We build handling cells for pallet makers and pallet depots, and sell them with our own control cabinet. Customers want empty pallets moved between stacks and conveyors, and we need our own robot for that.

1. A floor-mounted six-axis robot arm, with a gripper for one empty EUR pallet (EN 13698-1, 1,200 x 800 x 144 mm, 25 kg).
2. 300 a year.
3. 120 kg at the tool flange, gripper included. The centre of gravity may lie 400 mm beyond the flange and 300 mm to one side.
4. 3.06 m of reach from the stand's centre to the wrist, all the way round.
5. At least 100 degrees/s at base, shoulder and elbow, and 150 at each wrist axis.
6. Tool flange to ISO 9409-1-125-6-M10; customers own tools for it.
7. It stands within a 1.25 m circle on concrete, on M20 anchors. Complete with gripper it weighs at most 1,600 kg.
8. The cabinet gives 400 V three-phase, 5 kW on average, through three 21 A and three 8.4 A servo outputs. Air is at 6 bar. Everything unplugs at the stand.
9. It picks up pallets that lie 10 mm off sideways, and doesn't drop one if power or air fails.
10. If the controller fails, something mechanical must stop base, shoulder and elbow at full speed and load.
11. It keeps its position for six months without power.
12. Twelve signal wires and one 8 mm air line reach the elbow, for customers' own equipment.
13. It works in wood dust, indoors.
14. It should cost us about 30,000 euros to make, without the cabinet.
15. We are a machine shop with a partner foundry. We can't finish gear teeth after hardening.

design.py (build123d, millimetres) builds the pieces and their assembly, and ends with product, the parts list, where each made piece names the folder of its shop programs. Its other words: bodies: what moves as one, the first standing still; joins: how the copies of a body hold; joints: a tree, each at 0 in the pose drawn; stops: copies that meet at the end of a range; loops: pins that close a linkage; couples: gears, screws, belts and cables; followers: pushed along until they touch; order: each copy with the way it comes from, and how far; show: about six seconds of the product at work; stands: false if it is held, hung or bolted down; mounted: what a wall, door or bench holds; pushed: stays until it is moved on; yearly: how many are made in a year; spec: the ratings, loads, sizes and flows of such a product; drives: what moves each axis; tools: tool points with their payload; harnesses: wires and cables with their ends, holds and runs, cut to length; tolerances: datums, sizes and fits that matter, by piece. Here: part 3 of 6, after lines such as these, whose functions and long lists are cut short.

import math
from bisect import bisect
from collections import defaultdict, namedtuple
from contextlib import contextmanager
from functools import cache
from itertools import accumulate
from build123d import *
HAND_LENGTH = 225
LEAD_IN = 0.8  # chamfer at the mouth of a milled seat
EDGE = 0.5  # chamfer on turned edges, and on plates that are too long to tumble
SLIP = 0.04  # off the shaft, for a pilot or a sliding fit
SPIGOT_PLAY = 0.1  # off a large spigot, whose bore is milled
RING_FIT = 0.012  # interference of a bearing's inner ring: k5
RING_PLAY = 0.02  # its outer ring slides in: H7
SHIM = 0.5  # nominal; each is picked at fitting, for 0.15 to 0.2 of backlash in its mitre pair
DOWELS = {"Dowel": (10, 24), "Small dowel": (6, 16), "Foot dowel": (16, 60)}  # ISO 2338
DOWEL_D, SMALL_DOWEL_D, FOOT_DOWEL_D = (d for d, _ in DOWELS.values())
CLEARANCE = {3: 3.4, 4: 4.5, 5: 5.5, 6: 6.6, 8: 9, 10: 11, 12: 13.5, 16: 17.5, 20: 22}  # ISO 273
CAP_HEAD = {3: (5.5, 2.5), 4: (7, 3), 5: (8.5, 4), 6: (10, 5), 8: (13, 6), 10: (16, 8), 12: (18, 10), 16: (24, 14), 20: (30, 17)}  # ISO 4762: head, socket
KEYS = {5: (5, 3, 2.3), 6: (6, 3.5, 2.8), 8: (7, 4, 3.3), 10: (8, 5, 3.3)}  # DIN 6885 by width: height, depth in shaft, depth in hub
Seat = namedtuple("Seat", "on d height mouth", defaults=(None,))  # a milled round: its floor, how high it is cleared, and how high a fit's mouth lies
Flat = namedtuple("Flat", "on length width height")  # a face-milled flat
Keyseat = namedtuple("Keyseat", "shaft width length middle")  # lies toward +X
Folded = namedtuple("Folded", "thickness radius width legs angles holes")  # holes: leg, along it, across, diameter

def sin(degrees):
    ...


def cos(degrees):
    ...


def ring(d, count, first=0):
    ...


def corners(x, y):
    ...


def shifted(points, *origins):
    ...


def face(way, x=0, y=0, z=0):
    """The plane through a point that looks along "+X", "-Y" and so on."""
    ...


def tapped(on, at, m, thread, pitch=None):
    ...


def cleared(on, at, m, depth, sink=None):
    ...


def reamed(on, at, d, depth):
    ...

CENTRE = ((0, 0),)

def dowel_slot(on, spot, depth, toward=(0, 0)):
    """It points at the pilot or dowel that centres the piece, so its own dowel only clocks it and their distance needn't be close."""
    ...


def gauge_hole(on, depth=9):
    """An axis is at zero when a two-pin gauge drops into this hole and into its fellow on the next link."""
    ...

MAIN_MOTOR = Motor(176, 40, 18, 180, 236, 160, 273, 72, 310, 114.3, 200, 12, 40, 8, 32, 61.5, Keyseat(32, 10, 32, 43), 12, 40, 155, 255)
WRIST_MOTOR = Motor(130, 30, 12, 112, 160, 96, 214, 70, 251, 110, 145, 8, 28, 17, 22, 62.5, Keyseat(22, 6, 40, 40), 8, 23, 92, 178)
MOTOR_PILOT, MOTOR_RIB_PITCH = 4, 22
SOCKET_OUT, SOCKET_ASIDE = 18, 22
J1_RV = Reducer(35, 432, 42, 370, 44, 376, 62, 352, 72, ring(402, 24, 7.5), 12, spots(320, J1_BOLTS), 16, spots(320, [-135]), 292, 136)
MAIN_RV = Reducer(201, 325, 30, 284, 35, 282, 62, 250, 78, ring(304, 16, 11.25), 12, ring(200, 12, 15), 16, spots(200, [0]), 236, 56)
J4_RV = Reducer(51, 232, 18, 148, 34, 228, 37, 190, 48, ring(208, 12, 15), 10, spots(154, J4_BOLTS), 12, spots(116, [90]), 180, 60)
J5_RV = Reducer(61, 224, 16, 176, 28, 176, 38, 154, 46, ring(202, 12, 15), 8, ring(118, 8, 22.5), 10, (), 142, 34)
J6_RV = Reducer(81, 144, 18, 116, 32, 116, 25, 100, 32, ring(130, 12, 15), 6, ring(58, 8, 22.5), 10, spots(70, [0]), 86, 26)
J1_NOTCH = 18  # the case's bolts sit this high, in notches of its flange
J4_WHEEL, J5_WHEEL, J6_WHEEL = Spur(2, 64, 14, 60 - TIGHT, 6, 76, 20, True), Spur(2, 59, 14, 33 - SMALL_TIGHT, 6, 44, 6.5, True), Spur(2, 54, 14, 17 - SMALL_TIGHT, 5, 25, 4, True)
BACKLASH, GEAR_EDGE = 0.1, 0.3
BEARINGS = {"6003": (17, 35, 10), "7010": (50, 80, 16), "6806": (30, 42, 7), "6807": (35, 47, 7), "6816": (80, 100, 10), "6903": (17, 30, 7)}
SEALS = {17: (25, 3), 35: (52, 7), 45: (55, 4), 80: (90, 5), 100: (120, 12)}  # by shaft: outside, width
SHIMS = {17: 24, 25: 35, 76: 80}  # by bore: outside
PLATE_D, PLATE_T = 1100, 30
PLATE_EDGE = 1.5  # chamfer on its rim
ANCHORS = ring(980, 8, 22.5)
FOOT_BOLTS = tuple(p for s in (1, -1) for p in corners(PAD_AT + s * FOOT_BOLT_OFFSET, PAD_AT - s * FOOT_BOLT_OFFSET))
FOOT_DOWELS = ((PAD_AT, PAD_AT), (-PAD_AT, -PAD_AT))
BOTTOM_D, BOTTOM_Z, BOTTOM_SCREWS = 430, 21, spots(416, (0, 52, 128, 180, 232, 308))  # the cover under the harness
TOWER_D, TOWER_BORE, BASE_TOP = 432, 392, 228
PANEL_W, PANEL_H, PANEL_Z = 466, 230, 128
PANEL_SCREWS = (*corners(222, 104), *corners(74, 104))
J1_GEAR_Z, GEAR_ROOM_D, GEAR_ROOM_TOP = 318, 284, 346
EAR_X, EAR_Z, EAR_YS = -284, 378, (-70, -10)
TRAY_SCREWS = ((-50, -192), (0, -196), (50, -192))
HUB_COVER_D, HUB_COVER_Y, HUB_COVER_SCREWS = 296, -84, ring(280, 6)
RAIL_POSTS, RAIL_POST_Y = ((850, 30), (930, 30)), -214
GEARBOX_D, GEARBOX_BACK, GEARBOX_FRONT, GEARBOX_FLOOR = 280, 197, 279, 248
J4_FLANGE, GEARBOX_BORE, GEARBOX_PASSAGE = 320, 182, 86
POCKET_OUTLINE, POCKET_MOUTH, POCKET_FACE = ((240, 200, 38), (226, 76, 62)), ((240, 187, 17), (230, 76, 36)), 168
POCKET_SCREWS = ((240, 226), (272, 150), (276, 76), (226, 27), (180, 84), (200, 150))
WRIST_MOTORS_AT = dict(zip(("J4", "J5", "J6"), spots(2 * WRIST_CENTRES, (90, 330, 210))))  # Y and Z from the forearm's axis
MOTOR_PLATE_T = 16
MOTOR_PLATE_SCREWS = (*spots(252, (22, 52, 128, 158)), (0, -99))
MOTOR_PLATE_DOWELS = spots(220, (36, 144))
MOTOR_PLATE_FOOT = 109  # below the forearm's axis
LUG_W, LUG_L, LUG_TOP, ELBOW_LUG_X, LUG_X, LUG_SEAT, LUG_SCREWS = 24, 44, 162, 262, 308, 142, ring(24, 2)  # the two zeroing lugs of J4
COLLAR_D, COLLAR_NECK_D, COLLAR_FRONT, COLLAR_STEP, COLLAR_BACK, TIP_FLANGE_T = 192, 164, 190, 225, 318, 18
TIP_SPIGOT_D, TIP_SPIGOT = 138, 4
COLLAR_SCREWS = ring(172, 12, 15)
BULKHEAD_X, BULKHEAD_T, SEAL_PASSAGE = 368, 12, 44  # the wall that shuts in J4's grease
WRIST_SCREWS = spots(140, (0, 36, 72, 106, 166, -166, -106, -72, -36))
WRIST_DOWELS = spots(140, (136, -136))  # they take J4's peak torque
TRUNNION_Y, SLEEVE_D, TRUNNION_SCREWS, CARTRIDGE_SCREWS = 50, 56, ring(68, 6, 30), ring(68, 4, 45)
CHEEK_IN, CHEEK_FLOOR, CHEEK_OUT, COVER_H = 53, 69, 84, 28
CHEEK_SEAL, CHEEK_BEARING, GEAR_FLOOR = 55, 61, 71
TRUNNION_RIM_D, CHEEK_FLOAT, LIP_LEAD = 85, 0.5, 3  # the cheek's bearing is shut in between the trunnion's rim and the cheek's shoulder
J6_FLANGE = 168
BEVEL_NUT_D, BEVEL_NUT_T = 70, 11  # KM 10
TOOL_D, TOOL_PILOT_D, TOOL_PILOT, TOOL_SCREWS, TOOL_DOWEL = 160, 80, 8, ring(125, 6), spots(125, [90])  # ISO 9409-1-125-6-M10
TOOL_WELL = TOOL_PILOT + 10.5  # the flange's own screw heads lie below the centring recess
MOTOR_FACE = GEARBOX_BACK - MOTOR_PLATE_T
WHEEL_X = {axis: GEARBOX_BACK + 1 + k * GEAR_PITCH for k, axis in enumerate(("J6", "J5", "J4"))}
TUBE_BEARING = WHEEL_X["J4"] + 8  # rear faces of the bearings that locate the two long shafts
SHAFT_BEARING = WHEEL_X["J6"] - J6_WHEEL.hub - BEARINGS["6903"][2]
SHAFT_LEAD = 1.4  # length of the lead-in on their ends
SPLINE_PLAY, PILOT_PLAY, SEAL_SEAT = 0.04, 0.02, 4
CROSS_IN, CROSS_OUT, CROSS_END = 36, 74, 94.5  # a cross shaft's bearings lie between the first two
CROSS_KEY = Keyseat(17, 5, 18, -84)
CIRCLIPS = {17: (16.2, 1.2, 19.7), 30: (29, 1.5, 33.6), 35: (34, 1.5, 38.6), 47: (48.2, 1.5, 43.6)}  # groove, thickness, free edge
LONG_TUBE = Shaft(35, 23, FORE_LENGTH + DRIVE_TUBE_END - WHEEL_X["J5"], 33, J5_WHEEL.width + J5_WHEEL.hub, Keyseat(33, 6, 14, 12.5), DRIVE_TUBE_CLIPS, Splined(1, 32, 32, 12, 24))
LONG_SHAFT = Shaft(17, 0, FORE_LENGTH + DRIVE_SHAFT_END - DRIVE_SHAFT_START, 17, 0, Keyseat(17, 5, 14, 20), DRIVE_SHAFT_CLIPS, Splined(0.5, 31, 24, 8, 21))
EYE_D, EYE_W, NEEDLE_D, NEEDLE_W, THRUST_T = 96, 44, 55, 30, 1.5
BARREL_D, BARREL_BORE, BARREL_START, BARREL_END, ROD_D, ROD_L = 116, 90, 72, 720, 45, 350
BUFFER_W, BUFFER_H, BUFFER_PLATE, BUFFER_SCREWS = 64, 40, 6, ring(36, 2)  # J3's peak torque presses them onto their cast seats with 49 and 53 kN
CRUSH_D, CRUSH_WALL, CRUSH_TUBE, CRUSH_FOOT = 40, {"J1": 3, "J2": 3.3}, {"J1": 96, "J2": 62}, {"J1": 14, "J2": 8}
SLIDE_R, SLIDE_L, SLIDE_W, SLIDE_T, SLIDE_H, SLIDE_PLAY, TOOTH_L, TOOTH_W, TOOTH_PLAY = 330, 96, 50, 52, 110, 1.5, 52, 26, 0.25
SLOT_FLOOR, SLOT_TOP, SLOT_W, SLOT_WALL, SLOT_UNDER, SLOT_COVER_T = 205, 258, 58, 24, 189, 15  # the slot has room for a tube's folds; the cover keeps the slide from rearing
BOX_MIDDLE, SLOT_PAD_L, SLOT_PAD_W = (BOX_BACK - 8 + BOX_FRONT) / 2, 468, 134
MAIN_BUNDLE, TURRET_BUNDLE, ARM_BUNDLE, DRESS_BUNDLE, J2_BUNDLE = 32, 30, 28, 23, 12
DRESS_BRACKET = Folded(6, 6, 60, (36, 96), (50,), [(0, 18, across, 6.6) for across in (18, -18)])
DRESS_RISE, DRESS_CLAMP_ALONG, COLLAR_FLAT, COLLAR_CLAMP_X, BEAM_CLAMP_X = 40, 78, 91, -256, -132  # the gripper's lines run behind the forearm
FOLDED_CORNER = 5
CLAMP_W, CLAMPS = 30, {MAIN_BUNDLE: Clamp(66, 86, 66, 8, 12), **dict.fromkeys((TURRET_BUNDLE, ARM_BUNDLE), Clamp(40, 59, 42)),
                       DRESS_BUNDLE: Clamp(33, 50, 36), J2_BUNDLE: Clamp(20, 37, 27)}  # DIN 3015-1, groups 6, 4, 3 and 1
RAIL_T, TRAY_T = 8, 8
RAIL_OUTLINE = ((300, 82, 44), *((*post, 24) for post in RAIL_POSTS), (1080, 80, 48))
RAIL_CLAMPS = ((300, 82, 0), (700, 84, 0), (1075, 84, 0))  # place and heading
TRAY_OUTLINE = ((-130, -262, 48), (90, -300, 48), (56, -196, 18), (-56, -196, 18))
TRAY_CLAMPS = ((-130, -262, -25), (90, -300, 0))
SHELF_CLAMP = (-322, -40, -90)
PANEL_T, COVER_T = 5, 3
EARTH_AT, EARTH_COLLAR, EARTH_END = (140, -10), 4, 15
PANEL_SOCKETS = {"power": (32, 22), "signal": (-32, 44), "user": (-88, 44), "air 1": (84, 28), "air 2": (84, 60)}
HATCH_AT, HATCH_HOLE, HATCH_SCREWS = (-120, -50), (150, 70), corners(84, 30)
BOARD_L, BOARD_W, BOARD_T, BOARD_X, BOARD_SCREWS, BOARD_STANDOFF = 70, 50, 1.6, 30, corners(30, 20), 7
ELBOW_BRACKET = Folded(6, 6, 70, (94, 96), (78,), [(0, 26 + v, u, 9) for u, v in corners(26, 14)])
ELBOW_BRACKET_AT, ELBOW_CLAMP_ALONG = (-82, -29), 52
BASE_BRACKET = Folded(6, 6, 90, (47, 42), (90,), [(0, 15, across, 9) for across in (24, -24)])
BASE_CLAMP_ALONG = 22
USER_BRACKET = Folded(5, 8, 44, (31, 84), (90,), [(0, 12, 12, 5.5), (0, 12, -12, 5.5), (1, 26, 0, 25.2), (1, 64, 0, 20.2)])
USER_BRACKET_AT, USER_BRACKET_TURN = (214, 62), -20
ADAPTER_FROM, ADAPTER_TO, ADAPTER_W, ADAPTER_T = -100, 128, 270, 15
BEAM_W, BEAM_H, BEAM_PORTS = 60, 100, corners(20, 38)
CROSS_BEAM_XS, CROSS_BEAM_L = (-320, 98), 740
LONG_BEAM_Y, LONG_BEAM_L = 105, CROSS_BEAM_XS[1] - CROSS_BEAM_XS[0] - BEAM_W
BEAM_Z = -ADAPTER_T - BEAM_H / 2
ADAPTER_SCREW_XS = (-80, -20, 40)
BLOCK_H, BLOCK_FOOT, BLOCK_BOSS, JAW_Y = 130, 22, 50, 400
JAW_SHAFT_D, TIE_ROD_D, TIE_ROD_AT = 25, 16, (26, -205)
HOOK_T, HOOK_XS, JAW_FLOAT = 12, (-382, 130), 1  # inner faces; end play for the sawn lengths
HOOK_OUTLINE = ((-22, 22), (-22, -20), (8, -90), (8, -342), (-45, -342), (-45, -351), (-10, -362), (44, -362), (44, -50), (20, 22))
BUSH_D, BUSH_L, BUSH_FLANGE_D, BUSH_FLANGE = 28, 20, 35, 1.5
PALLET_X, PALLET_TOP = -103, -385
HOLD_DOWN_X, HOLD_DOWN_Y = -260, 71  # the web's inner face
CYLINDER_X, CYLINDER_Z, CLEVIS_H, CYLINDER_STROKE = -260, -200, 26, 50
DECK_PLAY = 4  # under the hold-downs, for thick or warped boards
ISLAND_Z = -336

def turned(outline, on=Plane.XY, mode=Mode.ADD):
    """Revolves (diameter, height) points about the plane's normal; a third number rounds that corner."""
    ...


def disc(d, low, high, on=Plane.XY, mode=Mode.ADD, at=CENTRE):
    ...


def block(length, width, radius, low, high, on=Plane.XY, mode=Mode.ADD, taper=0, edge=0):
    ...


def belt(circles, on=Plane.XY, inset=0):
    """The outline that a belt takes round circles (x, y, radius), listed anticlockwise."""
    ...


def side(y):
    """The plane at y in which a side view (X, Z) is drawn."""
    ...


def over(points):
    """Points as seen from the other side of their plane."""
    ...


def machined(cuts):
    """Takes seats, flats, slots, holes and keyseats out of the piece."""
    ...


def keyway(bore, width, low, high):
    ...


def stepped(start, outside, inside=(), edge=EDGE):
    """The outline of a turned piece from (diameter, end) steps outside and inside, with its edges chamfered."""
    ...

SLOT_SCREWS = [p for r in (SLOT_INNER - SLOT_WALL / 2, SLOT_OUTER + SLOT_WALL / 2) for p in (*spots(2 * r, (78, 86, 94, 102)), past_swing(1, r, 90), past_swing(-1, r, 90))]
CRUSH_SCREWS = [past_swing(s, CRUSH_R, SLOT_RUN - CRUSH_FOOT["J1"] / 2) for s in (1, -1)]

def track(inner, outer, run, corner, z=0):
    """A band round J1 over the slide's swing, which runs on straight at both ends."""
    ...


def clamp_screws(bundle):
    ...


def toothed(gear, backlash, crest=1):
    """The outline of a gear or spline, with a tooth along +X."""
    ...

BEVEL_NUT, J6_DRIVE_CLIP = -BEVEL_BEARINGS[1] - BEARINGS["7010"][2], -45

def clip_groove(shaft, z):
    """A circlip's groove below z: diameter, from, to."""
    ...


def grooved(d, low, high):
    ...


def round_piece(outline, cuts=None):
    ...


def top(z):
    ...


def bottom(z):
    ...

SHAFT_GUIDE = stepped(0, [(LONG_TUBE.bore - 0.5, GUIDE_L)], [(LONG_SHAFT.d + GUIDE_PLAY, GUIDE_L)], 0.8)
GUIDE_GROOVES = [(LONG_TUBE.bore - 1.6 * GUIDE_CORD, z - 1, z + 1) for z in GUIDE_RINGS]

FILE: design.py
@cache
def make_shaft_guide():
    """Two O-rings hold it in the tube's raw bore. The ground J6 shaft runs greased in it, and can't whirl."""
    with BuildPart() as piece:
        turned(SHAFT_GUIDE)
        for groove in GUIDE_GROOVES:
            grooved(*groove)
    return piece.part


COLLAR_SEAL = -COLLAR_FRONT - SEALS[35][1] - 1
COLLAR = stepped(-COLLAR_BACK, [(COLLAR_D, -COLLAR_STEP), (COLLAR_NECK_D, -COLLAR_FRONT), (80 - SLIP, BEVEL_NUT - SHIM)],
                 [(TIP_SPIGOT_D, TIP_SPIGOT + 1 - COLLAR_BACK), (118, -COLLAR_FRONT - 19), (SEAL_PASSAGE, COLLAR_SEAL), (SEALS[35][0], -COLLAR_FRONT), (73, BEVEL_NUT - SHIM)], 0.6)
COLLAR_CUTS = {"wrist screws": tapped(top(-COLLAR_FRONT), WRIST_SCREWS, 8, 19), "forearm screws": tapped(bottom(-COLLAR_BACK), COLLAR_SCREWS, 10, 26),
               "wrist dowels": reamed(top(-COLLAR_FRONT), WRIST_DOWELS, DOWEL_D, 13), "vent": tapped(face("+X", COLLAR_D / 2, 0, COLLAR_CLAMP_X), CENTRE, 10, 12, 1)._replace(depth=38),
               "clamp flat": Flat(face("-X", -COLLAR_FLAT, 0, COLLAR_CLAMP_X), 150, 42, 5), "clamp screws": tapped(face("-X", -COLLAR_FLAT, 0, COLLAR_CLAMP_X), clamp_screws(DRESS_BUNDLE), 6, 16)}


@cache
def make_collar():
    return round_piece(COLLAR, COLLAR_CUTS)


def cross_bores(origin):
    """Two bearing seats with a shoulder between them."""
    _, outside, width = BEARINGS["6003"]
    return [(outside + RING_PLAY, CROSS_IN + width - origin), (outside - 4, CROSS_OUT - width - origin), (outside + RING_PLAY, CROSS_OUT - origin)]


CROSS_SPACER_L = CROSS_OUT - CROSS_IN - 2 * BEARINGS["6003"][2]
CROSS_SPACER = stepped(0, [(22, CROSS_SPACER_L)], [(CROSS_KEY.shaft + 0.1, CROSS_SPACER_L)], GEAR_EDGE)


@cache
def make_cross_spacer():
    """Takes the end screw's pull from one inner ring to the other, past the balls."""
    return round_piece(CROSS_SPACER)


JOURNAL_D, JOURNAL_L = BEARINGS["6816"][0] + RING_FIT, CHEEK_BEARING + CHEEK_FLOAT + BEARINGS["6816"][2] - TRUNNION_Y
TRUNNION = stepped(CROSS_IN - TRUNNION_Y, [(SLEEVE_D - SLIP, 0), (JOURNAL_D, JOURNAL_L), (TRUNNION_RIM_D, CROSS_OUT - TRUNNION_Y)], cross_bores(TRUNNION_Y))
TRUNNION[3:5] = (JOURNAL_D - LIP_LEAD, 0), (JOURNAL_D, LIP_LEAD)  # the journal's chamfer is long, to open the seal's lip
TRUNNION_CUTS = {"screw holes": cleared(top(CROSS_OUT - TRUNNION_Y), TRUNNION_SCREWS, 5, CROSS_OUT - TRUNNION_Y)}


@cache
def make_trunnion():
    return round_piece(TRUNNION, TRUNNION_CUTS)


CARTRIDGE = stepped(CROSS_IN - CHEEK_FLOOR, [(SLEEVE_D - SLIP, 0), (79, CROSS_OUT - CHEEK_FLOOR)], cross_bores(CHEEK_FLOOR))
CARTRIDGE_CUTS = {"screw holes": cleared(top(CROSS_OUT - CHEEK_FLOOR), CARTRIDGE_SCREWS, 5, CROSS_OUT - CHEEK_FLOOR)}


@cache
def make_bearing_cartridge():
    return round_piece(CARTRIDGE, CARTRIDGE_CUTS)


J5_COVER_RIM, J5_COVER_H = 12, 42
J5_COVER = [(J5_RV.spigot_d + 1.6, 0), (J5_RV.flange_d - 1, 0), (J5_RV.flange_d, 0.5), (J5_RV.flange_d, J5_COVER_RIM - 2), (J5_RV.flange_d - 4, J5_COVER_RIM), (186, J5_COVER_RIM), (186, 32), (178, 37), (136, J5_COVER_H),
            (0, J5_COVER_H), (0, J5_RV.spigot + 2), (J5_RV.spigot_d, J5_RV.spigot + 2), (J5_RV.spigot_d, 0.8)]
J5_COVER_CUTS = {"screw holes": cleared(bottom(0), J5_RV.case_at, J5_RV.case_m, J5_COVER_RIM), "grease ports": tapped(top(J5_COVER_H), ring(100, 2, 90), 10, 15, 1)}


@cache
def make_j5_cover():
    return round_piece(J5_COVER, J5_COVER_CUTS)


TOOL_SEAT = J6_FLANGE + J6_RV.height - HAND_LENGTH
TOOL_FLANGE = stepped(TOOL_SEAT - 5, [(TOOL_D, 0)], [(J6_RV.carrier_d, TOOL_SEAT), (24, -TOOL_WELL), (TOOL_PILOT_D - 3, -TOOL_PILOT), (TOOL_PILOT_D, 0)], 0.8)
TOOL_FLANGE_CUTS = {
    "carrier screws": cleared(top(-TOOL_WELL), J6_RV.carrier_at, J6_RV.carrier_m, -TOOL_SEAT - TOOL_WELL),
    "carrier dowel": reamed(bottom(TOOL_SEAT), J6_RV.dowel, SMALL_DOWEL_D, 1 - TOOL_SEAT - TOOL_WELL),
    "J6 gauge": gauge_hole(face("-Y", 0, -TOOL_D / 2, -15)),
    "tool screws": tapped(top(0), TOOL_SCREWS, 10, 28),
    "tool dowel": reamed(top(0), TOOL_DOWEL, DOWEL_D, 13),
}


@cache
def make_tool_flange():
    return round_piece(TOOL_FLANGE, TOOL_FLANGE_CUTS)


BEARING_CAP_H = SHAFT_BEARING - MOTOR_FACE
CAP_GAP = 0.2  # under the motors' flanges, so that they seat on the plate
BEARING_CAP = stepped(CAP_GAP, [(BEARINGS["6903"][1] - SLIP, BEARING_CAP_H)], [(0, 1.5), (25, BEARING_CAP_H)], GEAR_EDGE)
CAP_CORD, CAP_RING_Z = 1.5, BEARING_CAP_H / 2
CAP_GROOVE = (BEARINGS["6903"][1] - 1.6 * CAP_CORD, CAP_RING_Z - 1, CAP_RING_Z + 1)


@cache
def make_bearing_cap():
    """Lies under the flanges of the J5 and J6 motors, and keeps the J6 shaft's bearing in its seat. Its O-ring shuts in the gearbox's grease."""
    with BuildPart() as piece:
        turned(BEARING_CAP)
        grooved(*CAP_GROOVE)
    return piece.part


JAW_SPACER_L = CROSS_BEAM_XS[0] - BEAM_W / 2 - BUSH_FLANGE - JAW_FLOAT - HOOK_XS[0]
JAW_SPACER = stepped(0, [(34, JAW_SPACER_L)], [(JAW_SHAFT_D + 0.2, JAW_SPACER_L)])


@cache
def make_jaw_spacer():
    return round_piece(JAW_SPACER)


# ================================================================ sawn pieces


def bar(d, length, cuts):
    with BuildPart() as piece:
        disc(d, 0, length)
        machined(cuts)
    return piece.part

def shaft_ends(shaft):
    """The wheel's seat and the spline's blank, each as (diameter, distance from its end)."""
    spline = shaft.spline
    root, tip = (spline.module * (spline.teeth + more) for more in (-3, 2))
    rear = [(shaft.seat_d - 0.7, 0), (shaft.seat_d, SHAFT_LEAD)]
    if shaft.seat:
        rear += [(shaft.seat_d, shaft.seat), (shaft.d - 0.4, shaft.seat), (shaft.d, shaft.seat + LEAD_IN)]
    pilot = spline.length + spline.neck
    return rear, [(root, 0), (tip, (tip - root) / 2), (tip, pilot), (shaft.d, pilot + SHAFT_LEAD)]


def shaft_grooves(shaft):
    groove, thickness, _ = CIRCLIPS[shaft.d]
    return clip_groove(shaft.d, shaft.clips[0]), (groove, shaft.clips[1], shaft.clips[1] + thickness + 0.1)


SEAL_BORE = [(SEALS[17][0] + 0.7, 0), (SEALS[17][0], LEAD_IN), (SEALS[17][0], SEAL_SEAT), (LONG_TUBE.bore, SEAL_SEAT)]  # 25 H8, ground true to the outside


def shaft_neck(shaft):
    spline = shaft.spline
    return spline.module * (spline.teeth - 2.5) - 0.1, shaft.length - spline.length - spline.neck, shaft.length - spline.length


def long_shaft(shaft):
    rear, front = shaft_ends(shaft)
    inside = SEAL_BORE if shaft.bore else [(0, 0)]
    far = lambda points: [(d, shaft.length - z) for d, z in points]
    with BuildPart() as piece:
        turned([*rear, *far(front[::-1]), *far(inside), *inside[::-1]])
        for groove in (*shaft_grooves(shaft), shaft_neck(shaft)):
            grooved(*groove)
        gaps = Face(Wire.make_circle(shaft.d), [toothed(shaft.spline, SPLINE_PLAY, 1.1)])
        extrude(Pos(0, 0, shaft.length) * gaps, shaft.spline.length, dir=(0, 0, -1), mode=Mode.SUBTRACT)
        machined([shaft.key])
    return piece.part


@cache
def make_j5_drive_tube():
    return long_shaft(LONG_TUBE)


@cache
def make_j6_drive_shaft():
    return long_shaft(LONG_SHAFT)


JAW_L = HOOK_XS[1] - HOOK_XS[0]
JAW_SHAFT_ENDS = [tapped(end, CENTRE, 12, 24) for end in (bottom(0), top(JAW_L))]
TIE_ROD_ENDS = [tapped(end, CENTRE, 8, 18) for end in (bottom(0), top(JAW_L))]


@cache
def make_jaw_shaft():
    return bar(JAW_SHAFT_D, JAW_L, JAW_SHAFT_ENDS)


@cache
def make_tie_rod():
    return bar(TIE_ROD_D, JAW_L, TIE_ROD_ENDS)


def quartered(points):
    """A whole outline from its first quarter."""
    half = [*points, *((-x, y) for x, y in points[::-1])]
    return [*half, *((-x, -y) for x, y in half)]


BEAM_OUTSIDE = quartered([(BEAM_W / 2, BEAM_H / 2 - 2), (BEAM_W / 2 - 2, BEAM_H / 2)])
BEAM_INSIDE = quartered([(BEAM_W / 2 - 5, 25), (BEAM_W / 2 - 8, 29), (14, 29), (10, 33), (10, 36), (8, 38)])


def beam(length, cuts):
    """The gripper's extrusion, along Z, with its top toward +Y."""
    with BuildPart() as piece:
        with BuildSketch(Plane.XY.offset(-length / 2)):
            Polygon(*BEAM_OUTSIDE, align=None)
            Polygon(*BEAM_INSIDE, align=None, mode=Mode.SUBTRACT)
        extrude(amount=length)
        machined(cuts)
    return piece.part


def beam_ends(length):
    return [tapped(end, BEAM_PORTS, 8, 24) for end in (bottom(-length / 2), top(length / 2))]


LONG_BEAM_X = sum(CROSS_BEAM_XS) / 2
HOLD_DOWN_SCREWS = (-18, 18)
CROSS_BEAM_CUTS = [*beam_ends(CROSS_BEAM_L), cleared(face("+X", BEAM_W / 2), [(v, s * LONG_BEAM_Y + u) for u, v in BEAM_PORTS for s in (1, -1)], 8, BEAM_W)]
LONG_BEAM_CUTS = [*beam_ends(LONG_BEAM_L), tapped(face("+Y", y=BEAM_H / 2), [(0, LONG_BEAM_X - x) for x in ADAPTER_SCREW_XS], 10, 16),
                  tapped(side(-BEAM_H / 2), [(0, HOLD_DOWN_X + x - LONG_BEAM_X) for x in HOLD_DOWN_SCREWS], 8, 16),
                  tapped(face("+Y", 0, BEAM_H / 2, BEAM_CLAMP_X - LONG_BEAM_X), [p[::-1] for p in clamp_screws(DRESS_BUNDLE)], 6, 16)]


@cache
def make_cross_beam():
    return beam(CROSS_BEAM_L, CROSS_BEAM_CUTS)


@cache
def make_long_beam():
    return beam(LONG_BEAM_L, LONG_BEAM_CUTS)


# ================================================================ milled pieces


def motor_plate_outline():
    with BuildSketch() as outline:
        Circle(GEARBOX_D / 2)
        with Locations(*WRIST_MOTORS_AT.values()):
            RectangleRounded(WRIST_MOTOR.frame, WRIST_MOTOR.frame, 10)
        with Locations((0, -MOTOR_PLATE_FOOT)):
            Rectangle(400, 100, align=(Align.CENTER, Align.MAX), mode=Mode.SUBTRACT)
        fillet([v for v in outline.vertices() if math.hypot(v.X, v.Y) < GEARBOX_D / 2 + 0.01 and v.Y > -MOTOR_PLATE_FOOT + 20], 7)
    return outline.sketch


BEARING_SEAT = BEARING_CAP_H + BEARINGS["6903"][2]
MOTOR_PLATE_CUTS = {
    **{f"{axis} motor pilot": Seat(face("-Z", y, z, MOTOR_PILOT + 1), WRIST_MOTOR.pilot_d, MOTOR_PILOT + 1, MOTOR_PILOT + 1) for axis, (y, z) in WRIST_MOTORS_AT.items()},
    **{f"{axis} pinion passage": Seat(face("-Z", y, z, MOTOR_PLATE_T + 0.5), 76, MOTOR_PLATE_T - MOTOR_PILOT) for axis, (y, z) in WRIST_MOTORS_AT.items()},
    "motor screws": tapped(bottom(0), [(y + u, v - z) for y, z in WRIST_MOTORS_AT.values() for u, v in ring(WRIST_MOTOR.bolt_circle, 4, 45)], WRIST_MOTOR.bolt, MOTOR_PLATE_T + 3),
    "plate screws": cleared(bottom(0), over(MOTOR_PLATE_SCREWS), 8, MOTOR_PLATE_T, 9),
    "bearing seat": Seat(bottom(BEARING_SEAT), BEARINGS["6903"][1] + RING_PLAY, BEARING_SEAT, BEARING_SEAT),
    "hub passage": Seat(bottom(MOTOR_PLATE_T + 0.5), J6_WHEEL.hub_d + 2, MOTOR_PLATE_T + 0.5 - BEARING_SEAT),
    "dowel hole": Seat(face("-Z", *MOTOR_PLATE_DOWELS[0], MOTOR_PLATE_T + 0.5), DOWEL_D, MOTOR_PLATE_T + 0.5, MOTOR_PLATE_T + 0.5),
    "dowel slot": dowel_slot(bottom(0), over(MOTOR_PLATE_DOWELS)[1], MOTOR_PLATE_T + 0.5, over(MOTOR_PLATE_DOWELS)[0]),
}


@cache
def make_motor_plate():
    with BuildPart() as piece:
        extrude(motor_plate_outline(), MOTOR_PLATE_T)
        machined(MOTOR_PLATE_CUTS.values())
    return piece.part


ADAPTER_CUTS = {
    "flange screws": cleared(top(0), [(v, u) for u, v in TOOL_SCREWS], 10, ADAPTER_T),
    "beam screws": cleared(top(0), [(x, s * LONG_BEAM_Y) for x in ADAPTER_SCREW_XS for s in (1, -1)], 10, ADAPTER_T),
    "dowel": reamed(top(0), [(-v, u) for u, v in TOOL_DOWEL], DOWEL_D, ADAPTER_T + 1),
    "pilot": Seat(top(-5), TOOL_PILOT_D, 5, 5),
}


def adapter_outline():
    with BuildSketch() as outline:
        with Locations(((ADAPTER_FROM + ADAPTER_TO) / 2, 0)):
            RectangleRounded(ADAPTER_TO - ADAPTER_FROM, ADAPTER_W, 10)
        Circle(25, mode=Mode.SUBTRACT)
    return outline.sketch


@cache
def make_adapter_plate():
    with BuildPart() as piece:
        extrude(adapter_outline(), -ADAPTER_T)
        machined(ADAPTER_CUTS.values())
    return piece.part


CENTRING_RING = stepped(-5, [(TOOL_PILOT_D - SLIP, TOOL_PILOT - 0.2)], [(68, TOOL_PILOT - 0.2)])


@cache
def make_centring_ring():
    return round_piece(CENTRING_RING)


ZERO_LUG_H = LUG_TOP - LUG_SEAT
ZERO_LUG_CUTS = {"screw holes": cleared(top(ZERO_LUG_H), LUG_SCREWS, 6, ZERO_LUG_H, 7), "J4 gauge": gauge_hole(top(ZERO_LUG_H), ZERO_LUG_H + 1)}  # its dowel stands in the foot of the gauge hole


@cache
def make_zero_lug():
    return plate(Rectangle(LUG_L, LUG_W), ZERO_LUG_H, ZERO_LUG_CUTS.values())


STOP_SLIDE_CUTS = {  # the ends are cut from the side, which leaves R20 at the tooth's root
    **{f"side {k}": Flat(face("+Z", 0, s * (TOOTH_W / 2 + 21), SLIDE_T), SLIDE_L + 90, 42, SLIDE_H - SLIDE_T) for k, s in enumerate((1, -1), 1)},
    **{f"end {k}": Flat(face("+Y", s * (TOOTH_L / 2 + 50), -TOOTH_W / 2 - 1, SLIDE_T + 40), 100, 80, TOOTH_W + 1) for k, s in enumerate((1, -1), 1)},
}


@cache
def make_stop_slide():
    return plate(Rectangle(SLIDE_L, SLIDE_W), SLIDE_H, STOP_SLIDE_CUTS.values())


JAW_BLOCK_CUTS = {
    "bush bore": Seat(face("+X", -BEAM_W / 2 - 0.5), BUSH_D, BEAM_W + 0.5, BEAM_W + 0.5),
    **{f"foot {k}": Flat(face("+Z", 0, s * (BLOCK_BOSS / 2 + 21), BLOCK_FOOT - BEAM_W / 2), BEAM_W + 90, 42, BEAM_W - BLOCK_FOOT) for k, s in enumerate((1, -1), 1)},
    "screw holes": cleared(top(BLOCK_FOOT - BEAM_W / 2), BEAM_PORTS, 8, BLOCK_FOOT),
}


@cache
def make_jaw_block():
    with BuildPart() as piece:
        Box(BEAM_W, BLOCK_H, BEAM_W)
        machined(JAW_BLOCK_CUTS.values())
    return piece.part


# ================================================================ sheet pieces


def rims(flat):
    """A flat face's outline, then its windows; round holes are left out."""
    return [flat.outer_wire(), *(wire for wire in flat.inner_wires() if len(wire.edges()) > 1)]


def plate(outline, thickness, drilled=(), edge=0):
    with BuildPart() as piece:
        extrude(outline, thickness)
        if edge:
            chamfer([e for flat in piece.faces().filter_by(Plane.XY) for wire in rims(flat) for e in wire.edges()], edge)
        machined(drilled)
    return piece.part


def pierced(outline, *groups):
    """An outline with round holes: (diameter, places) for each size."""
    with BuildSketch() as blank:
        add(outline)
        for d, places in groups:
            with Locations(*places):
                Circle(d / 2, mode=Mode.SUBTRACT)
    return blank.sketch


def clamp_holes(on, thickness, bundle, clamps):
    """Tapped holes for clamps at (x, y, heading of the harness)."""
    return tapped(on, [(x - u * sin(heading), y + u * cos(heading)) for x, y, heading in clamps for u, _ in clamp_screws(bundle)], 6, thickness + 3)


def floor_plate_outline():
    return pierced(Circle(PLATE_D / 2), (60, CENTRE))


FLOOR_PLATE_HOLES = [tapped(top(PLATE_T), FOOT_BOLTS, 20, PLATE_T + 6), cleared(top(PLATE_T), ANCHORS, 20, PLATE_T), reamed(top(PLATE_T), FOOT_DOWELS, FOOT_DOWEL_D, PLATE_T + 1)]


@cache
def make_floor_plate():
    outline = floor_plate_outline()
    with BuildPart() as piece:
        extrude(outline, PLATE_T)
        chamfer(piece.edges().group_by(Axis.Z)[-1].sort_by(SortBy.LENGTH)[-1], PLATE_EDGE)
        machined(FLOOR_PLATE_HOLES)
    return piece.part


HEAVY_W, HEAVY_L = 36, {"power": 113, "signal": 66}  # cut-outs of the 24B and 10B bulkhead housings


def heavy_screws(name):
    return corners(16, (HEAVY_L[name] + 17) / 2)


def connector_panel_outline():
    with BuildSketch() as outline:
        RectangleRounded(PANEL_W, PANEL_H, 10)
        with Locations(HATCH_AT):
            RectangleRounded(*HATCH_HOLE, 5, mode=Mode.SUBTRACT)
        for name, length in HEAVY_L.items():
            with Locations(PANEL_SOCKETS[name]):
                RectangleRounded(HEAVY_W, length, 2, mode=Mode.SUBTRACT)
    return pierced(outline.sketch, (CLEARANCE[6], PANEL_SCREWS), (25.2, [PANEL_SOCKETS["user"]]), (20.2, [PANEL_SOCKETS["air 1"], PANEL_SOCKETS["air 2"]]))


CONNECTOR_PANEL_HOLES = [tapped(top(PANEL_T), shifted(HATCH_SCREWS, HATCH_AT) + [p for name in HEAVY_L for p in shifted(heavy_screws(name), PANEL_SOCKETS[name])], 4, PANEL_T + 2),
                         tapped(top(PANEL_T), [EARTH_AT], 6, PANEL_T + 3)]


@cache
def make_connector_panel():
    return plate(connector_panel_outline(), PANEL_T, CONNECTOR_PANEL_HOLES, edge=EDGE)


BATTERY_X, BATTERY_SCREWS, BATTERY_W, BATTERY_L, BATTERY_TOP, CLIP_T = -44, ring(46, 2), 36, 54, 19, 3


def battery_hatch_outline():
    return pierced(RectangleRounded(184, 84, 6), (CLEARANCE[4], HATCH_SCREWS))


BATTERY_HATCH_HOLES = [tapped(top(COVER_T), shifted(BOARD_SCREWS, (BOARD_X, 0)) + shifted(BATTERY_SCREWS, (BATTERY_X, 0)), 3, COVER_T + 2)]


@cache
def make_battery_hatch():
    return plate(battery_hatch_outline(), COVER_T, BATTERY_HATCH_HOLES)


@cache
def make_battery_board():
    return plate(pierced(Rectangle(BOARD_L, BOARD_W), (3.2, BOARD_SCREWS)), BOARD_T)


def slide_cover_outline():
    """Its window guides the slide's tooth; two wide holes let the crush tubes be pushed home against the casting."""
    window = track(SLIDE_R - TOOTH_W / 2 - TOOTH_PLAY, math.hypot(SLIDE_R + TOOTH_W / 2, TOOTH_L / 2 + 20) + TOOTH_PLAY, TOOTH_L / 2 + CRUSH_TUBE["J1"], 4)
    with BuildSketch() as outline:
        with Locations((0, BOX_MIDDLE + 4)):
            RectangleRounded(SLOT_PAD_L, SLOT_PAD_W + 6, 12)
        add(window, mode=Mode.SUBTRACT)
    return pierced(outline.sketch, (CLEARANCE[12], SLOT_SCREWS), (CLEARANCE[10], CRUSH_SCREWS))


@cache
def make_slide_cover():
    return plate(slide_cover_outline(), SLOT_COVER_T, edge=EDGE)


def bottom_cover_outline():
    return pierced(Circle(BOTTOM_D / 2), (CLEARANCE[6], BOTTOM_SCREWS))


@cache
def make_bottom_cover():
    return plate(bottom_cover_outline(), COVER_T)


def hub_cover_outline():
    return pierced(Circle(HUB_COVER_D / 2), (CLEARANCE[6], HUB_COVER_SCREWS))


@cache
def make_hub_cover():
    return plate(hub_cover_outline(), COVER_T)


def elbow_cover_outline():
    return pierced(belt(POCKET_OUTLINE), (CLEARANCE[6], POCKET_SCREWS))


USER_BRACKET_SCREWS = [(USER_BRACKET_AT[0] + u * cos(USER_BRACKET_TURN) - v * sin(USER_BRACKET_TURN), USER_BRACKET_AT[1] + u * sin(USER_BRACKET_TURN) + v * cos(USER_BRACKET_TURN)) for _, u, v, _ in USER_BRACKET.holes[:2]]
ELBOW_COVER_HOLES = [tapped(top(PANEL_T), USER_BRACKET_SCREWS, 5, PANEL_T + 2)]


@cache
def make_elbow_cover():
    return plate(elbow_cover_outline(), PANEL_T, ELBOW_COVER_HOLES)


def harness_rail_outline():
    return pierced(belt(RAIL_OUTLINE), (CLEARANCE[12], RAIL_POSTS))


HARNESS_RAIL_HOLES = [clamp_holes(top(RAIL_T), RAIL_T, ARM_BUNDLE, RAIL_CLAMPS)]


@cache
def make_harness_rail():
    return plate(harness_rail_outline(), RAIL_T, HARNESS_RAIL_HOLES, edge=EDGE)


def harness_tray_outline():
    return pierced(belt(TRAY_OUTLINE), (CLEARANCE[8], TRAY_SCREWS))


HARNESS_TRAY_HOLES = [clamp_holes(top(TRAY_T), TRAY_T, ARM_BUNDLE, TRAY_CLAMPS)]


@cache
def make_harness_tray():
    return plate(harness_tray_outline(), TRAY_T, HARNESS_TRAY_HOLES, edge=EDGE)


def harness_shelf_outline():
    return pierced(Pos(EAR_X - 30, sum(EAR_YS) / 2) * RectangleRounded(100, 100, 10), (CLEARANCE[12], [(EAR_X, y) for y in EAR_YS]))


HARNESS_SHELF_HOLES = [clamp_holes(top(TRAY_T), TRAY_T, TURRET_BUNDLE, [SHELF_CLAMP])]


@cache
def make_harness_shelf():
    return plate(harness_shelf_outline(), TRAY_T, HARNESS_SHELF_HOLES)


def bend_centre(strip, angle):
    """How far above the underside a bend's axis lies."""
    return strip.radius + strip.thickness if angle > 0 else -strip.radius


def leg(strip, number):
    """The underside of a folded strip where that leg's flat begins."""
    place = Location()
    for length, angle in list(zip(strip.legs, strip.angles))[:number]:
        reach = bend_centre(strip, angle)
        place = place * Pos(length, 0, reach) * Rot(0, -angle, 0) * Pos(0, 0, -reach)
    return Plane(place)


def folded(strip, drilled=()):
    with BuildPart() as piece:
        for number, length in enumerate(strip.legs):
            flat = leg(strip, number)
            with BuildSketch(flat):
                Rectangle(length, strip.width, align=(Align.MIN, Align.CENTER))
                if number in (0, len(strip.angles)):
                    fillet(vertices().group_by(Axis.X)[bool(number)], FOLDED_CORNER)
                for on, along, across, d in strip.holes:
                    if on == number:
                        with Locations((along, across)):
                            Circle(d / 2, mode=Mode.SUBTRACT)
            extrude(amount=strip.thickness)
            if number < len(strip.angles):
                with BuildSketch(Plane(flat.from_local_coords((length, 0, strip.thickness / 2)), flat.y_dir, flat.x_dir)):
                    Rectangle(strip.width, strip.thickness)
                angle = strip.angles[number]
                revolve(axis=Axis(flat.from_local_coords((length, 0, bend_centre(strip, angle))), (0, -angle, 0)), revolution_arc=abs(angle))
        machined(drilled)
    return piece.part


BASE_BRACKET_HOLES = [clamp_holes(leg(BASE_BRACKET, 1).offset(BASE_BRACKET.thickness), BASE_BRACKET.thickness, MAIN_BUNDLE, [(BASE_CLAMP_ALONG, 0, 0)])]
ELBOW_BRACKET_HOLES = [clamp_holes(leg(ELBOW_BRACKET, 1).offset(ELBOW_BRACKET.thickness), ELBOW_BRACKET.thickness, ARM_BUNDLE, [(ELBOW_CLAMP_ALONG, 0, 90)])]
DRESS_BRACKET_HOLES = [clamp_holes(leg(DRESS_BRACKET, 1).offset(DRESS_BRACKET.thickness), DRESS_BRACKET.thickness, DRESS_BUNDLE, [(DRESS_CLAMP_ALONG, 0, 0)])]


@cache
def make_dress_bracket():
    return folded(DRESS_BRACKET, DRESS_BRACKET_HOLES)


@cache
def make_base_bracket():
    return folded(BASE_BRACKET, BASE_BRACKET_HOLES)


@cache
def make_elbow_bracket():
    return folded(ELBOW_BRACKET, ELBOW_BRACKET_HOLES)


@cache
def make_user_bracket():
    return folded(USER_BRACKET)


HOLD_DOWN_T = 4
HOLD_DOWN_BEND = 2 * HOLD_DOWN_T  # outer radius
WEB_START = PALLET_TOP + DECK_PLAY + HOLD_DOWN_BEND
ISLAND_SCREWS, FINGER_SCREWS, CLEVIS_SCREWS = corners(24, 22), ((-80, -332), (-80, -358)), ((22, 0), (-22, 0))
HOLD_DOWN = Folded(HOLD_DOWN_T, HOLD_DOWN_BEND - HOLD_DOWN_T, 180, (45, BEAM_Z - BEAM_H / 2 - HOLD_DOWN_BEND - WEB_START, 45), (90, -90), [
    (1, ISLAND_Z - WEB_START, 0, 44), *((1, ISLAND_Z - WEB_START + v, u, 5.5) for u, v in ISLAND_SCREWS),
    *((1, z - WEB_START, s * x, 6.6) for x, z in FINGER_SCREWS for s in (1, -1)),
    *((1, CYLINDER_Z - WEB_START, u, 6.6) for u, _ in CLEVIS_SCREWS), *((2, LONG_BEAM_Y - HOLD_DOWN_Y - HOLD_DOWN_BEND, x, 9) for x in HOLD_DOWN_SCREWS)])


@cache
def make_hold_down():
    return folded(HOLD_DOWN)


FINGER_T, FINGER_X, FINGER_KNEE = 6, -77, PALLET_TOP - 10
FINGER_TIP = Folded(FINGER_T, FINGER_T, 24, (10, 20), (25,), [])  # bent outward, it finds a pallet that lies 10 off


def locating_finger_outline(tip):
    """The two fingers straddle the pallet's middle board with 2.5 a side, and keep it there while the jaws close and the arm swings."""
    back, front = (FINGER_X + s * FINGER_TIP.width / 2 for s in (-1, 1))
    with BuildSketch() as outline:
        Polygon((back, -322), (back, tip), (front, tip), (front, PALLET_TOP + 6), (-34, PALLET_TOP + 6), (-34, PALLET_TOP + 14), (-72, -322), align=None)
        fillet([v for v in outline.vertices() if v.Y > PALLET_TOP], 3)
        fillet(outline.vertices().group_by(Axis.Y)[0], FOLDED_CORNER)
    return outline.sketch


LOCATING_FINGER_HOLES = [tapped(top(FINGER_T), FINGER_SCREWS, 6, FINGER_T + 3)]


def locating_finger(hand):
    tip = folded(FINGER_TIP._replace(angles=(hand * FINGER_TIP.angles[0],)))
    with BuildPart() as piece:
        extrude(locating_finger_outline(FINGER_KNEE), FINGER_T)
        add(Pos(FINGER_X, FINGER_KNEE + FINGER_TIP.legs[0]) * Rot(0, 0, -90) * tip)
        machined(LOCATING_FINGER_HOLES)
    return piece.part


@cache
def make_locating_finger():
    return locating_finger(1)


@cache
def make_far_locating_finger():
    return locating_finger(-1)


def hook_outline():
    with BuildSketch() as outline:
        Polygon(*HOOK_OUTLINE, align=None)
        fillet([v for v in outline.vertices() if v.Y > -100], 18)
        fillet([v for v in outline.vertices() if v.Y < -300], 3)
    return pierced(outline.sketch, (CLEARANCE[12], CENTRE))


HOOK_HOLES = [cleared(top(HOOK_T), [TIE_ROD_AT], 8, HOOK_T)]


@cache
def make_hook():
    return plate(hook_outline(), HOOK_T, HOOK_HOLES, edge=EDGE)


# ================================================================ bought units


def bought_threads(holes):
    return [{"male": False, "d": holes.tap, "pitch": holes.pitch, "from": tuple(holes.on.from_local_coords((*p, 0))), "to": tuple(holes.on.from_local_coords((*p, -holes.thread)))} for p in holes.at]


def motor_section(motor, z):
    with BuildSketch(Plane.XY.offset(z)) as outline:
        Rectangle(motor.frame, motor.frame)
        with Locations(*corners(motor.frame / 2, motor.frame / 2)):
            RectangleRounded(1.6 * motor.corner, 1.6 * motor.corner, motor.corner / 2.5, mode=Mode.SUBTRACT)
        fillet([v for v in outline.vertices() if max(abs(v.X), abs(v.Y)) > motor.frame / 2 - 0.01], 4)
    return outline.sketch


def motor_socket(motor, d, z, y):
    mouth = motor.frame / 2 + SOCKET_OUT
    block(d + 5, d + 5, 3, 36, mouth - 14, face("+X", 0, y, -z))
    disc(d, 36, mouth, face("+X", 0, y, -z))


def rotor_outline(motor, gap=0):
    """Encoder stub, brake disc, rear journal, magnets and front journal; with a gap, the room for them."""
    core = round(motor.frame * 0.55)
    steps = [(12, -motor.brake + 20 - gap), (core, -motor.brake + 28 + gap), (motor.shoulder_d, -motor.stator + 18 - gap), (core, -motor.flange - 14 + gap), (motor.shoulder_d, motor.shoulder)]
    return stepped(-motor.brake - 20 - gap, [(d + 2 * gap, z) for d, z in steps], edge=0)


@cache
def make_motor_stator(motor):
    with BuildPart() as piece:
        block(motor.frame, motor.frame, 10, -motor.flange, 0)
        extrude(motor_section(motor, -motor.stator), motor.stator - motor.flange)
        if motor == WRIST_MOTOR:
            with BuildSketch(top(-motor.stator)):
                with PolarLocations(motor.frame / 2, 4), GridLocations(0, MOTOR_RIB_PITCH, 1, 3):
                    Rectangle(5, 8)
            extrude(amount=motor.stator - motor.flange, mode=Mode.SUBTRACT)
        turned(stepped(-1, [(motor.pilot_d - SLIP, MOTOR_PILOT)]))
        motor_socket(motor, motor.power_d, motor.power_z, SOCKET_ASIDE)
        turned(rotor_outline(motor, 0.05), mode=Mode.SUBTRACT)
        ring_groove(motor.pilot_d + 10, 0)
        disc(CLEARANCE[motor.bolt], -motor.flange, 0, mode=Mode.SUBTRACT, at=ring(motor.bolt_circle, 4, 45))
    return piece.part


@cache
def make_motor_brake(motor):
    with BuildPart() as piece:
        extrude(motor_section(motor, -motor.brake), motor.brake - motor.stator)
        chamfer(piece.edges().filter_by(Axis.Z, reverse=True), 1)
        turned(rotor_outline(motor, 0.05), mode=Mode.SUBTRACT)
    return piece.part


@cache
def make_motor_encoder(motor):
    with BuildPart() as piece:
        turned([(0, -motor.length), (motor.cap_d - 8, -motor.length, 4), (motor.cap_d, -motor.encoder), (motor.encoder_d, -motor.encoder, 4), (motor.encoder_d, -motor.brake), (0, -motor.brake)])
        motor_socket(motor, 17, motor.signal_z, -SOCKET_ASIDE)
        turned(rotor_outline(motor, 0.05), mode=Mode.SUBTRACT)
    return piece.part


def shaft_end_hole(motor):
    return tapped(top(motor.end), CENTRE, motor.end_screw, 2.4 * motor.end_screw)


@cache
def make_motor_rotor(motor):
    with BuildPart() as piece:
        turned(rotor_outline(motor))
        turned(stepped(0, [(motor.shaft, motor.end)]))
        machined([motor.key, shaft_end_hole(motor)])
    return piece.part


CORD, SPIGOT_SEAL_Z = 3, -8  # O-rings are squeezed by a fifth, and fill three quarters of their grooves


def ring_groove(d, z):
    turned([(d - 4, z - 0.8 * CORD), (d + 4, z - 0.8 * CORD), (d + 4, z), (d - 4, z)], mode=Mode.SUBTRACT)


def spigot_seal_d(rv):
    return rv.spigot_d - 0.6 * CORD


@cache
def make_o_ring(d, cord=CORD):
    with BuildPart() as piece:
        Torus(d / 2, cord / 2)
    return piece.part


def carrier_outline(rv, gap=0):
    """Two flanges, in the main bearings, on either side of the ring of pins."""
    back = min(rv.carrier_d, rv.spigot_d - 20)
    steps = [(back, 12 - rv.spigot + gap), (back - 12, rv.nose - 12 - gap), (rv.carrier_d - SPIGOT_PLAY, rv.height)]
    return stepped(2 - rv.spigot - 60 * gap, [(d + 2 * gap, z) for d, z in steps], edge=0 if gap else EDGE)


def case_holes(rv):
    return tapped(bottom(0), rv.case_at, rv.case_m, 23) if rv == J4_RV else cleared(top(rv.flange), rv.case_at, rv.case_m, rv.flange)


def carrier_holes(rv):
    if rv == J5_RV:
        return cleared(bottom(2 - rv.spigot), rv.carrier_at, rv.carrier_m, rv.height + rv.spigot, 14)
    return tapped(top(rv.height), rv.carrier_at, rv.carrier_m, 1.8 * rv.carrier_m)


@cache
def make_reducer_case(rv):
    with BuildPart() as piece:
        turned(stepped(-rv.spigot, [(rv.spigot_d - SPIGOT_PLAY, 0), (rv.flange_d, rv.flange), (rv.nose_d - SPIGOT_PLAY, rv.nose)], edge=1))
        turned(carrier_outline(rv, 0.05), mode=Mode.SUBTRACT)
        turned(stepped(SPIGOT_SEAL_Z - 2, [(rv.spigot_d, SPIGOT_SEAL_Z + 2)], [(rv.spigot_d - 1.6 * CORD, SPIGOT_SEAL_Z + 2)], edge=0), mode=Mode.SUBTRACT)
        machined([case_holes(rv)])
        if rv == J1_RV:
            with BuildSketch(top(J1_NOTCH)):
                with PolarLocations(rv.flange_d / 2, len(rv.case_at), 180 / len(rv.case_at)):
                    SlotOverall(50, 20)
            extrude(amount=rv.flange, mode=Mode.SUBTRACT)
        if rv in (J4_RV, J5_RV):  # the case is the output; a spider in its back locates the input shaft
            with BuildSketch(top(-rv.spigot)):
                Circle(rv.input_d / 2 + 8)
                with PolarLocations(0, 2, 22.5, 180):
                    Rectangle(rv.spigot_d - 10, 10)
                Circle(rv.input_d / 2 - 6, mode=Mode.SUBTRACT)
            extrude(amount=1.8)
    return piece.part


J4_END = J4_FLANGE - WHEEL_X["J4"]
J4_HUB = J4_END - J4_WHEEL.width - J4_WHEEL.hub
INPUTS = {  # start, steps outside, steps inside, keyseat
    J1_RV: (-40, [(136, 0), (146, 10), (136, 76), (146, J1_GEAR_Z - BASE_TOP), (136, J1_GEAR_Z - BASE_TOP + 24)], [(112, J1_GEAR_Z - BASE_TOP + 24)], Keyseat(136, 10, 22, J1_GEAR_Z - BASE_TOP + 12)),
    MAIN_RV: (-33, [(56, 10), (66, 20), (56, 60)], [(MAIN_MOTOR.shaft + SLIP, 4), (0, 60)], None),
    J4_RV: (-32, [(60, 0), (70, 10), (60, J4_HUB - 4), (66, J4_HUB), (60, J4_HUB + 18), (58, J4_END)],  # relieved over the bearing, which the wheel's fit would pinch
            [(43, J4_FLANGE - TUBE_BEARING - BEARINGS["6807"][2]), (47 + RING_PLAY, J4_END)], Keyseat(60, 6, 16, J4_HUB + 9)),
    J5_RV: (-26, [(34, 0), (44, 10), (34, 50), (25, 72)], [], Keyseat(25, 8, 18, 61)),
    J6_RV: (-53, [(17, -36), (26, 0), (36, 10), (26, 16)], [], Keyseat(17, 5, 14, -44.5)),
}
# Through the J6 carrier: a pin backs the input shaft here while its bevel is pressed on, and a plug then closes it
ANVIL_HOLE = tapped(top(J6_RV.height), CENTRE, 10, 12, 1)._replace(depth=J6_RV.height - INPUTS[J6_RV][1][-1][1])


def carrier_dowel(rv):
    return "Small dowel" if rv == J6_RV else "Dowel"


@cache
def make_reducer_carrier(rv):
    collar = 10 if rv == MAIN_RV else 0
    end = min(INPUTS[rv][1][-1][1] + 1, rv.height)
    with BuildPart() as piece:
        turned(carrier_outline(rv))
        turned(stepped(-rv.spigot, [(rv.input_d + 0.1, collar - 0.05), (rv.input_d + 10.1, collar + 10.05), (rv.input_d + 0.1, end)], edge=0), mode=Mode.SUBTRACT)
        ring_groove(rv.seal_d, rv.height)
        machined([carrier_holes(rv)])
        if rv == J6_RV:
            machined([ANVIL_HOLE])
        if rv.dowel:
            d, length = DOWELS[carrier_dowel(rv)]
            disc(d, rv.height - length / 2, rv.height, mode=Mode.SUBTRACT, at=rv.dowel)
    return piece.part


@cache
def make_reducer_input(rv):
    start, outside, inside, keyseat = INPUTS[rv]
    with BuildPart() as piece:
        turned(stepped(start, outside, inside))
        if keyseat:
            machined([keyseat])
        else:
            keyway(MAIN_MOTOR.shaft, MAIN_MOTOR.key.width, start, inside[0][1])
        if rv == J4_RV:
            d, low, high = clip_groove(47, TUBE_BEARING)
            disc(d, J4_FLANGE - high, J4_FLANGE - low, mode=Mode.SUBTRACT)
    return piece.part


EYE_NIPPLE = tapped(face("+X", EYE_D / 2), CENTRE, 6, 8)._replace(depth=(EYE_D - NEEDLE_D) / 2 + 1)  # it meets the groove and hole in the bearing's ring

def balancer_eye(way):
    """An eye about Y, with its neck toward way along Z."""
    disc(EYE_D, -EYE_W / 2, EYE_W / 2, side(0))
    block(56, EYE_W, 4, *sorted((0, way * BARREL_START)))
    disc(NEEDLE_D - 0.03, -EYE_W / 2, EYE_W / 2, side(0), Mode.SUBTRACT)
    machined([EYE_NIPPLE])


@cache
def make_balancer_barrel():
    with BuildPart() as piece:
        balancer_eye(1)
        turned([(0, BARREL_START), (BARREL_D, BARREL_START, 16), (BARREL_D, BARREL_END, 10), (ROD_D + 0.1, BARREL_END), (ROD_D + 0.1, BARREL_END - 24), (BARREL_BORE, BARREL_END - 24), (BARREL_BORE, BARREL_START + 20), (0, BARREL_START + 20)])
    return piece.part


@cache
def make_balancer_rod():
    with BuildPart() as piece:
        balancer_eye(-1)
        turned(stepped(-ROD_L, [(BARREL_BORE - 0.1, 30 - ROD_L), (ROD_D, 2 - BARREL_START)]))
    return piece.part


@cache
def make_sleeve(bore, outside, length):
    """Washers, shims, spacers and needle bearings."""
    return round_piece(stepped(0, [(outside, length)], [(bore, length)], 0.3 * (length > 1)))


def make_shim(bore):
    return make_sleeve(bore + 0.1, SHIMS[bore] - 0.2, SHIM)


@cache
def make_shaft_seal(shaft):
    """DIN 3760, type A, or its slim kind; the lip faces the grease, toward +Z."""
    outside, w = SEALS[shaft]
    r, h = shaft / 2, (outside - shaft) / 2
    case = [(0.93, 0), (1, 0.1), (1, 0.9), (0.93, 1), (0.76, 1), (0.72, 0.95), (0.72, 0.28)]
    lip = [(0.3, 0.28), (0.25, 0.42), (0.3, 0.56), (0.3, 0.76), (0.36, 0.8), (0.36, 0.88), (0.3, 0.95), (0.23, 0.95), (0, 0.72), (0.205, 0.28), (0.22, 0)]
    with BuildPart() as piece:
        with BuildSketch(Plane.XZ):
            with BuildLine():
                Polyline(*[(r + a * h, b * w) for a, b in case], *[(r + a * w, b * w) for a, b in lip], close=True)
            make_face()
            with Locations((r + 0.34 * w, 0.66 * w)):
                Circle(0.07 * w)
        revolve(axis=Axis.Z)
    return piece.part


@cache
def make_bush():
    return round_piece(stepped(-BUSH_L, [(BUSH_D, 0), (BUSH_FLANGE_D, BUSH_FLANGE)], [(JAW_SHAFT_D + 0.08, BUSH_FLANGE)], 0.3))


def raceway(name, gap):
    bore, outside, width = BEARINGS[name]
    land = bore + 0.32 * (outside - bore) + 2 * gap
    return [(land, width / 3 - gap), (land + 0.3 * (outside - bore), 2 * width / 3 + gap), (land, width)]


@cache
def make_inner_ring(name):
    return round_piece(stepped(0, raceway(name, 0), [(BEARINGS[name][0], BEARINGS[name][2])], 0.3))


@cache
def make_outer_ring(name):
    bore, outside, width = BEARINGS[name]
    with BuildPart() as piece:
        turned(stepped(0, [(outside, width)], raceway(name, 0.02), 0.3))
        for low in (0, width - 0.4):
            disc(outside - 0.3 * (outside - bore), low, low + 0.4, mode=Mode.SUBTRACT)
    return piece.part


@cache
def make_circlip(size):
    groove, thickness, edge = CIRCLIPS[size]
    with BuildPart() as piece:
        with BuildSketch():
            Circle(max(groove, edge) / 2)
            Circle(min(groove, edge) / 2, mode=Mode.SUBTRACT)
            Rectangle(edge, 4, align=(Align.MIN, Align.CENTER), mode=Mode.SUBTRACT)
        extrude(amount=thickness)
    return piece.part


@cache
def make_bearing_nut():
    with BuildPart() as piece:
        turned([(50, 0), (61, 0), (BEVEL_NUT_D, 2.5), (BEVEL_NUT_D, BEVEL_NUT_T), (50, BEVEL_NUT_T)])
        with BuildSketch():
            with PolarLocations(BEVEL_NUT_D / 2, 4):
                Rectangle(5, 6)
        extrude(amount=BEVEL_NUT_T, mode=Mode.SUBTRACT)
    return piece.part


@cache
def make_key(width, length):
    with BuildPart() as piece:
        with BuildSketch():
            SlotOverall(length, width, rotation=90)
        extrude(amount=KEYS[width][0])
    return piece.part


def hex_socket(across, z, depth):
    with BuildSketch(top(z)) as socket:
        RegularPolygon(across / 2, 6, major_radius=False)
    extrude(socket.sketch, -depth, mode=Mode.SUBTRACT)


@cache
def make_screw(m, length):
    head, across = CAP_HEAD[m]
    with BuildPart() as piece:
        turned([(0, -length), (0.85 * m, -length), (m, 0.075 * m - length), (m, 0), (head, 0), (head, 0.9 * m), (head - 0.2 * m, m), (0, m)])
        hex_socket(across, m, 0.55 * m)
    return piece.part


@cache
def make_low_screw():
    """DIN 7984 M12x25."""
    with BuildPart() as piece:
        turned(stepped(-25, [(12, 0), (18, 7)], edge=0.8))
        hex_socket(8, 7, 5)
    return piece.part


@cache
def make_earth_stud():
    """Its collar bears on the panel's inside; the site's earth goes on its outer end."""
    with BuildPart() as piece:
        with BuildSketch():
            RegularPolygon(6.5, 6, major_radius=False)
        extrude(amount=EARTH_COLLAR)
        turned(stepped(-EARTH_END, [(6, EARTH_END)]))
    return piece.part


@cache
def make_nut():
    """ISO 4032 M6."""
    with BuildPart() as piece:
        with BuildSketch():
            RegularPolygon(5, 6, major_radius=False)
            Circle(3, mode=Mode.SUBTRACT)
        extrude(amount=5.2)
    return piece.part


@cache
def make_grease_plug():
    with BuildPart() as piece:
        turned(stepped(-8, [(10, 0), (14, 3)], edge=0.3))
        hex_socket(5, 3, 5)
    return piece.part


@cache
def make_taper_plug():
    with BuildPart() as piece:
        turned(stepped(-8, [(10, 0)]))
        hex_socket(5, 0, 4)
    return piece.part


@cache
def make_grease_nipple():
    """DIN 71412 A, M6."""
    with BuildPart() as piece:
        with BuildSketch():
            RegularPolygon(3.5, 6, major_radius=False)
        extrude(amount=3)
        turned([(0, -5.5), (5, -5.5), (6, -5), (6, 3), (4.4, 5), (4.4, 6), (6.6, 7.5, 1), (4, 10), (0, 10)])
    return piece.part


@cache
def make_dowel(name):
    d, length = DOWELS[name]
    return round_piece(stepped(0, [(d, length)], edge=d / 10))


@cache
def make_clamp(bundle):
    """One of two like halves. The harness runs along Y."""
    size = CLAMPS[bundle]
    with BuildPart() as piece:
        block(size.length, CLAMP_W, 8, -size.height / 2, 0, bottom(0), edge=1.5)
        disc(bundle + 2 * size.lining, -CLAMP_W, CLAMP_W, face("-Y", z=size.height / 2), Mode.SUBTRACT)
        machined([cleared(bottom(0), clamp_screws(bundle), 6, size.height, size.sink)])
    return piece.part


@cache
def make_clamp_insert():
    """Half of the rubber lining; its flared mouths stand out beyond the clamp's edges."""
    size, half = CLAMPS[MAIN_BUNDLE], CLAMP_W / 2
    seat = MAIN_BUNDLE + 2 * size.lining
    end = [(seat, half), (seat + 6, half), (seat + 6, half + 4), (MAIN_BUNDLE, half + 4, 7)]
    with BuildPart() as piece:
        turned([*end, *((d, -z, *radius) for d, z, *radius in end[::-1])], face("-Y", z=size.height / 2))
        split(bisect_by=top(size.height / 2), keep=Keep.BOTTOM)
    return piece.part


@cache
def make_buffer():
    # Block and bonded steel plate as one
    with BuildPart() as piece:
        block(BUFFER_W, BUFFER_W, 5, 0, BUFFER_H, edge=4)
        machined([cleared(top(BUFFER_H), BUFFER_SCREWS, 8, BUFFER_H, BUFFER_H - BUFFER_PLATE)])
    return piece.part


HEAVY_INSIDE, BULKHEAD_INSIDE = 14, 18


@cache
def make_heavy_socket(name):
    length = HEAVY_L[name]
    with BuildPart() as piece:
        block(44, length + 27, 4, 0, 4)
        block(43, length + 7, 6, 4, 29)
        block(HEAVY_W - 1, length - 1, 2, -HEAVY_INSIDE, 0)
        block(HEAVY_W - 1, length - 1, 3, 14, 29, mode=Mode.SUBTRACT)
        disc(CLEARANCE[4], 0, 4, mode=Mode.SUBTRACT, at=heavy_screws(name))
    return piece.part


@cache
def make_bulkhead(thread, mouth):
    """A round socket or air union that a nut holds in a panel."""
    with BuildPart() as piece:
        with BuildSketch():
            RegularPolygon(thread / 2 + 2, 6, major_radius=False, rotation=30)
        extrude(amount=5)
        turned(stepped(-BULKHEAD_INSIDE, [(thread, 2), (thread - 2, 18)]))
        disc(mouth, 6, 18, mode=Mode.SUBTRACT)
        if mouth < 15:
            disc(7, -BULKHEAD_INSIDE, 6, mode=Mode.SUBTRACT)
    return piece.part


@cache
def make_lock_nut(thread):
    with BuildPart() as piece:
        with BuildSketch():
            RegularPolygon(thread / 2 + 2, 6, major_radius=False, rotation=30)
            Circle(thread / 2, mode=Mode.SUBTRACT)
        extrude(amount=4)
    return piece.part
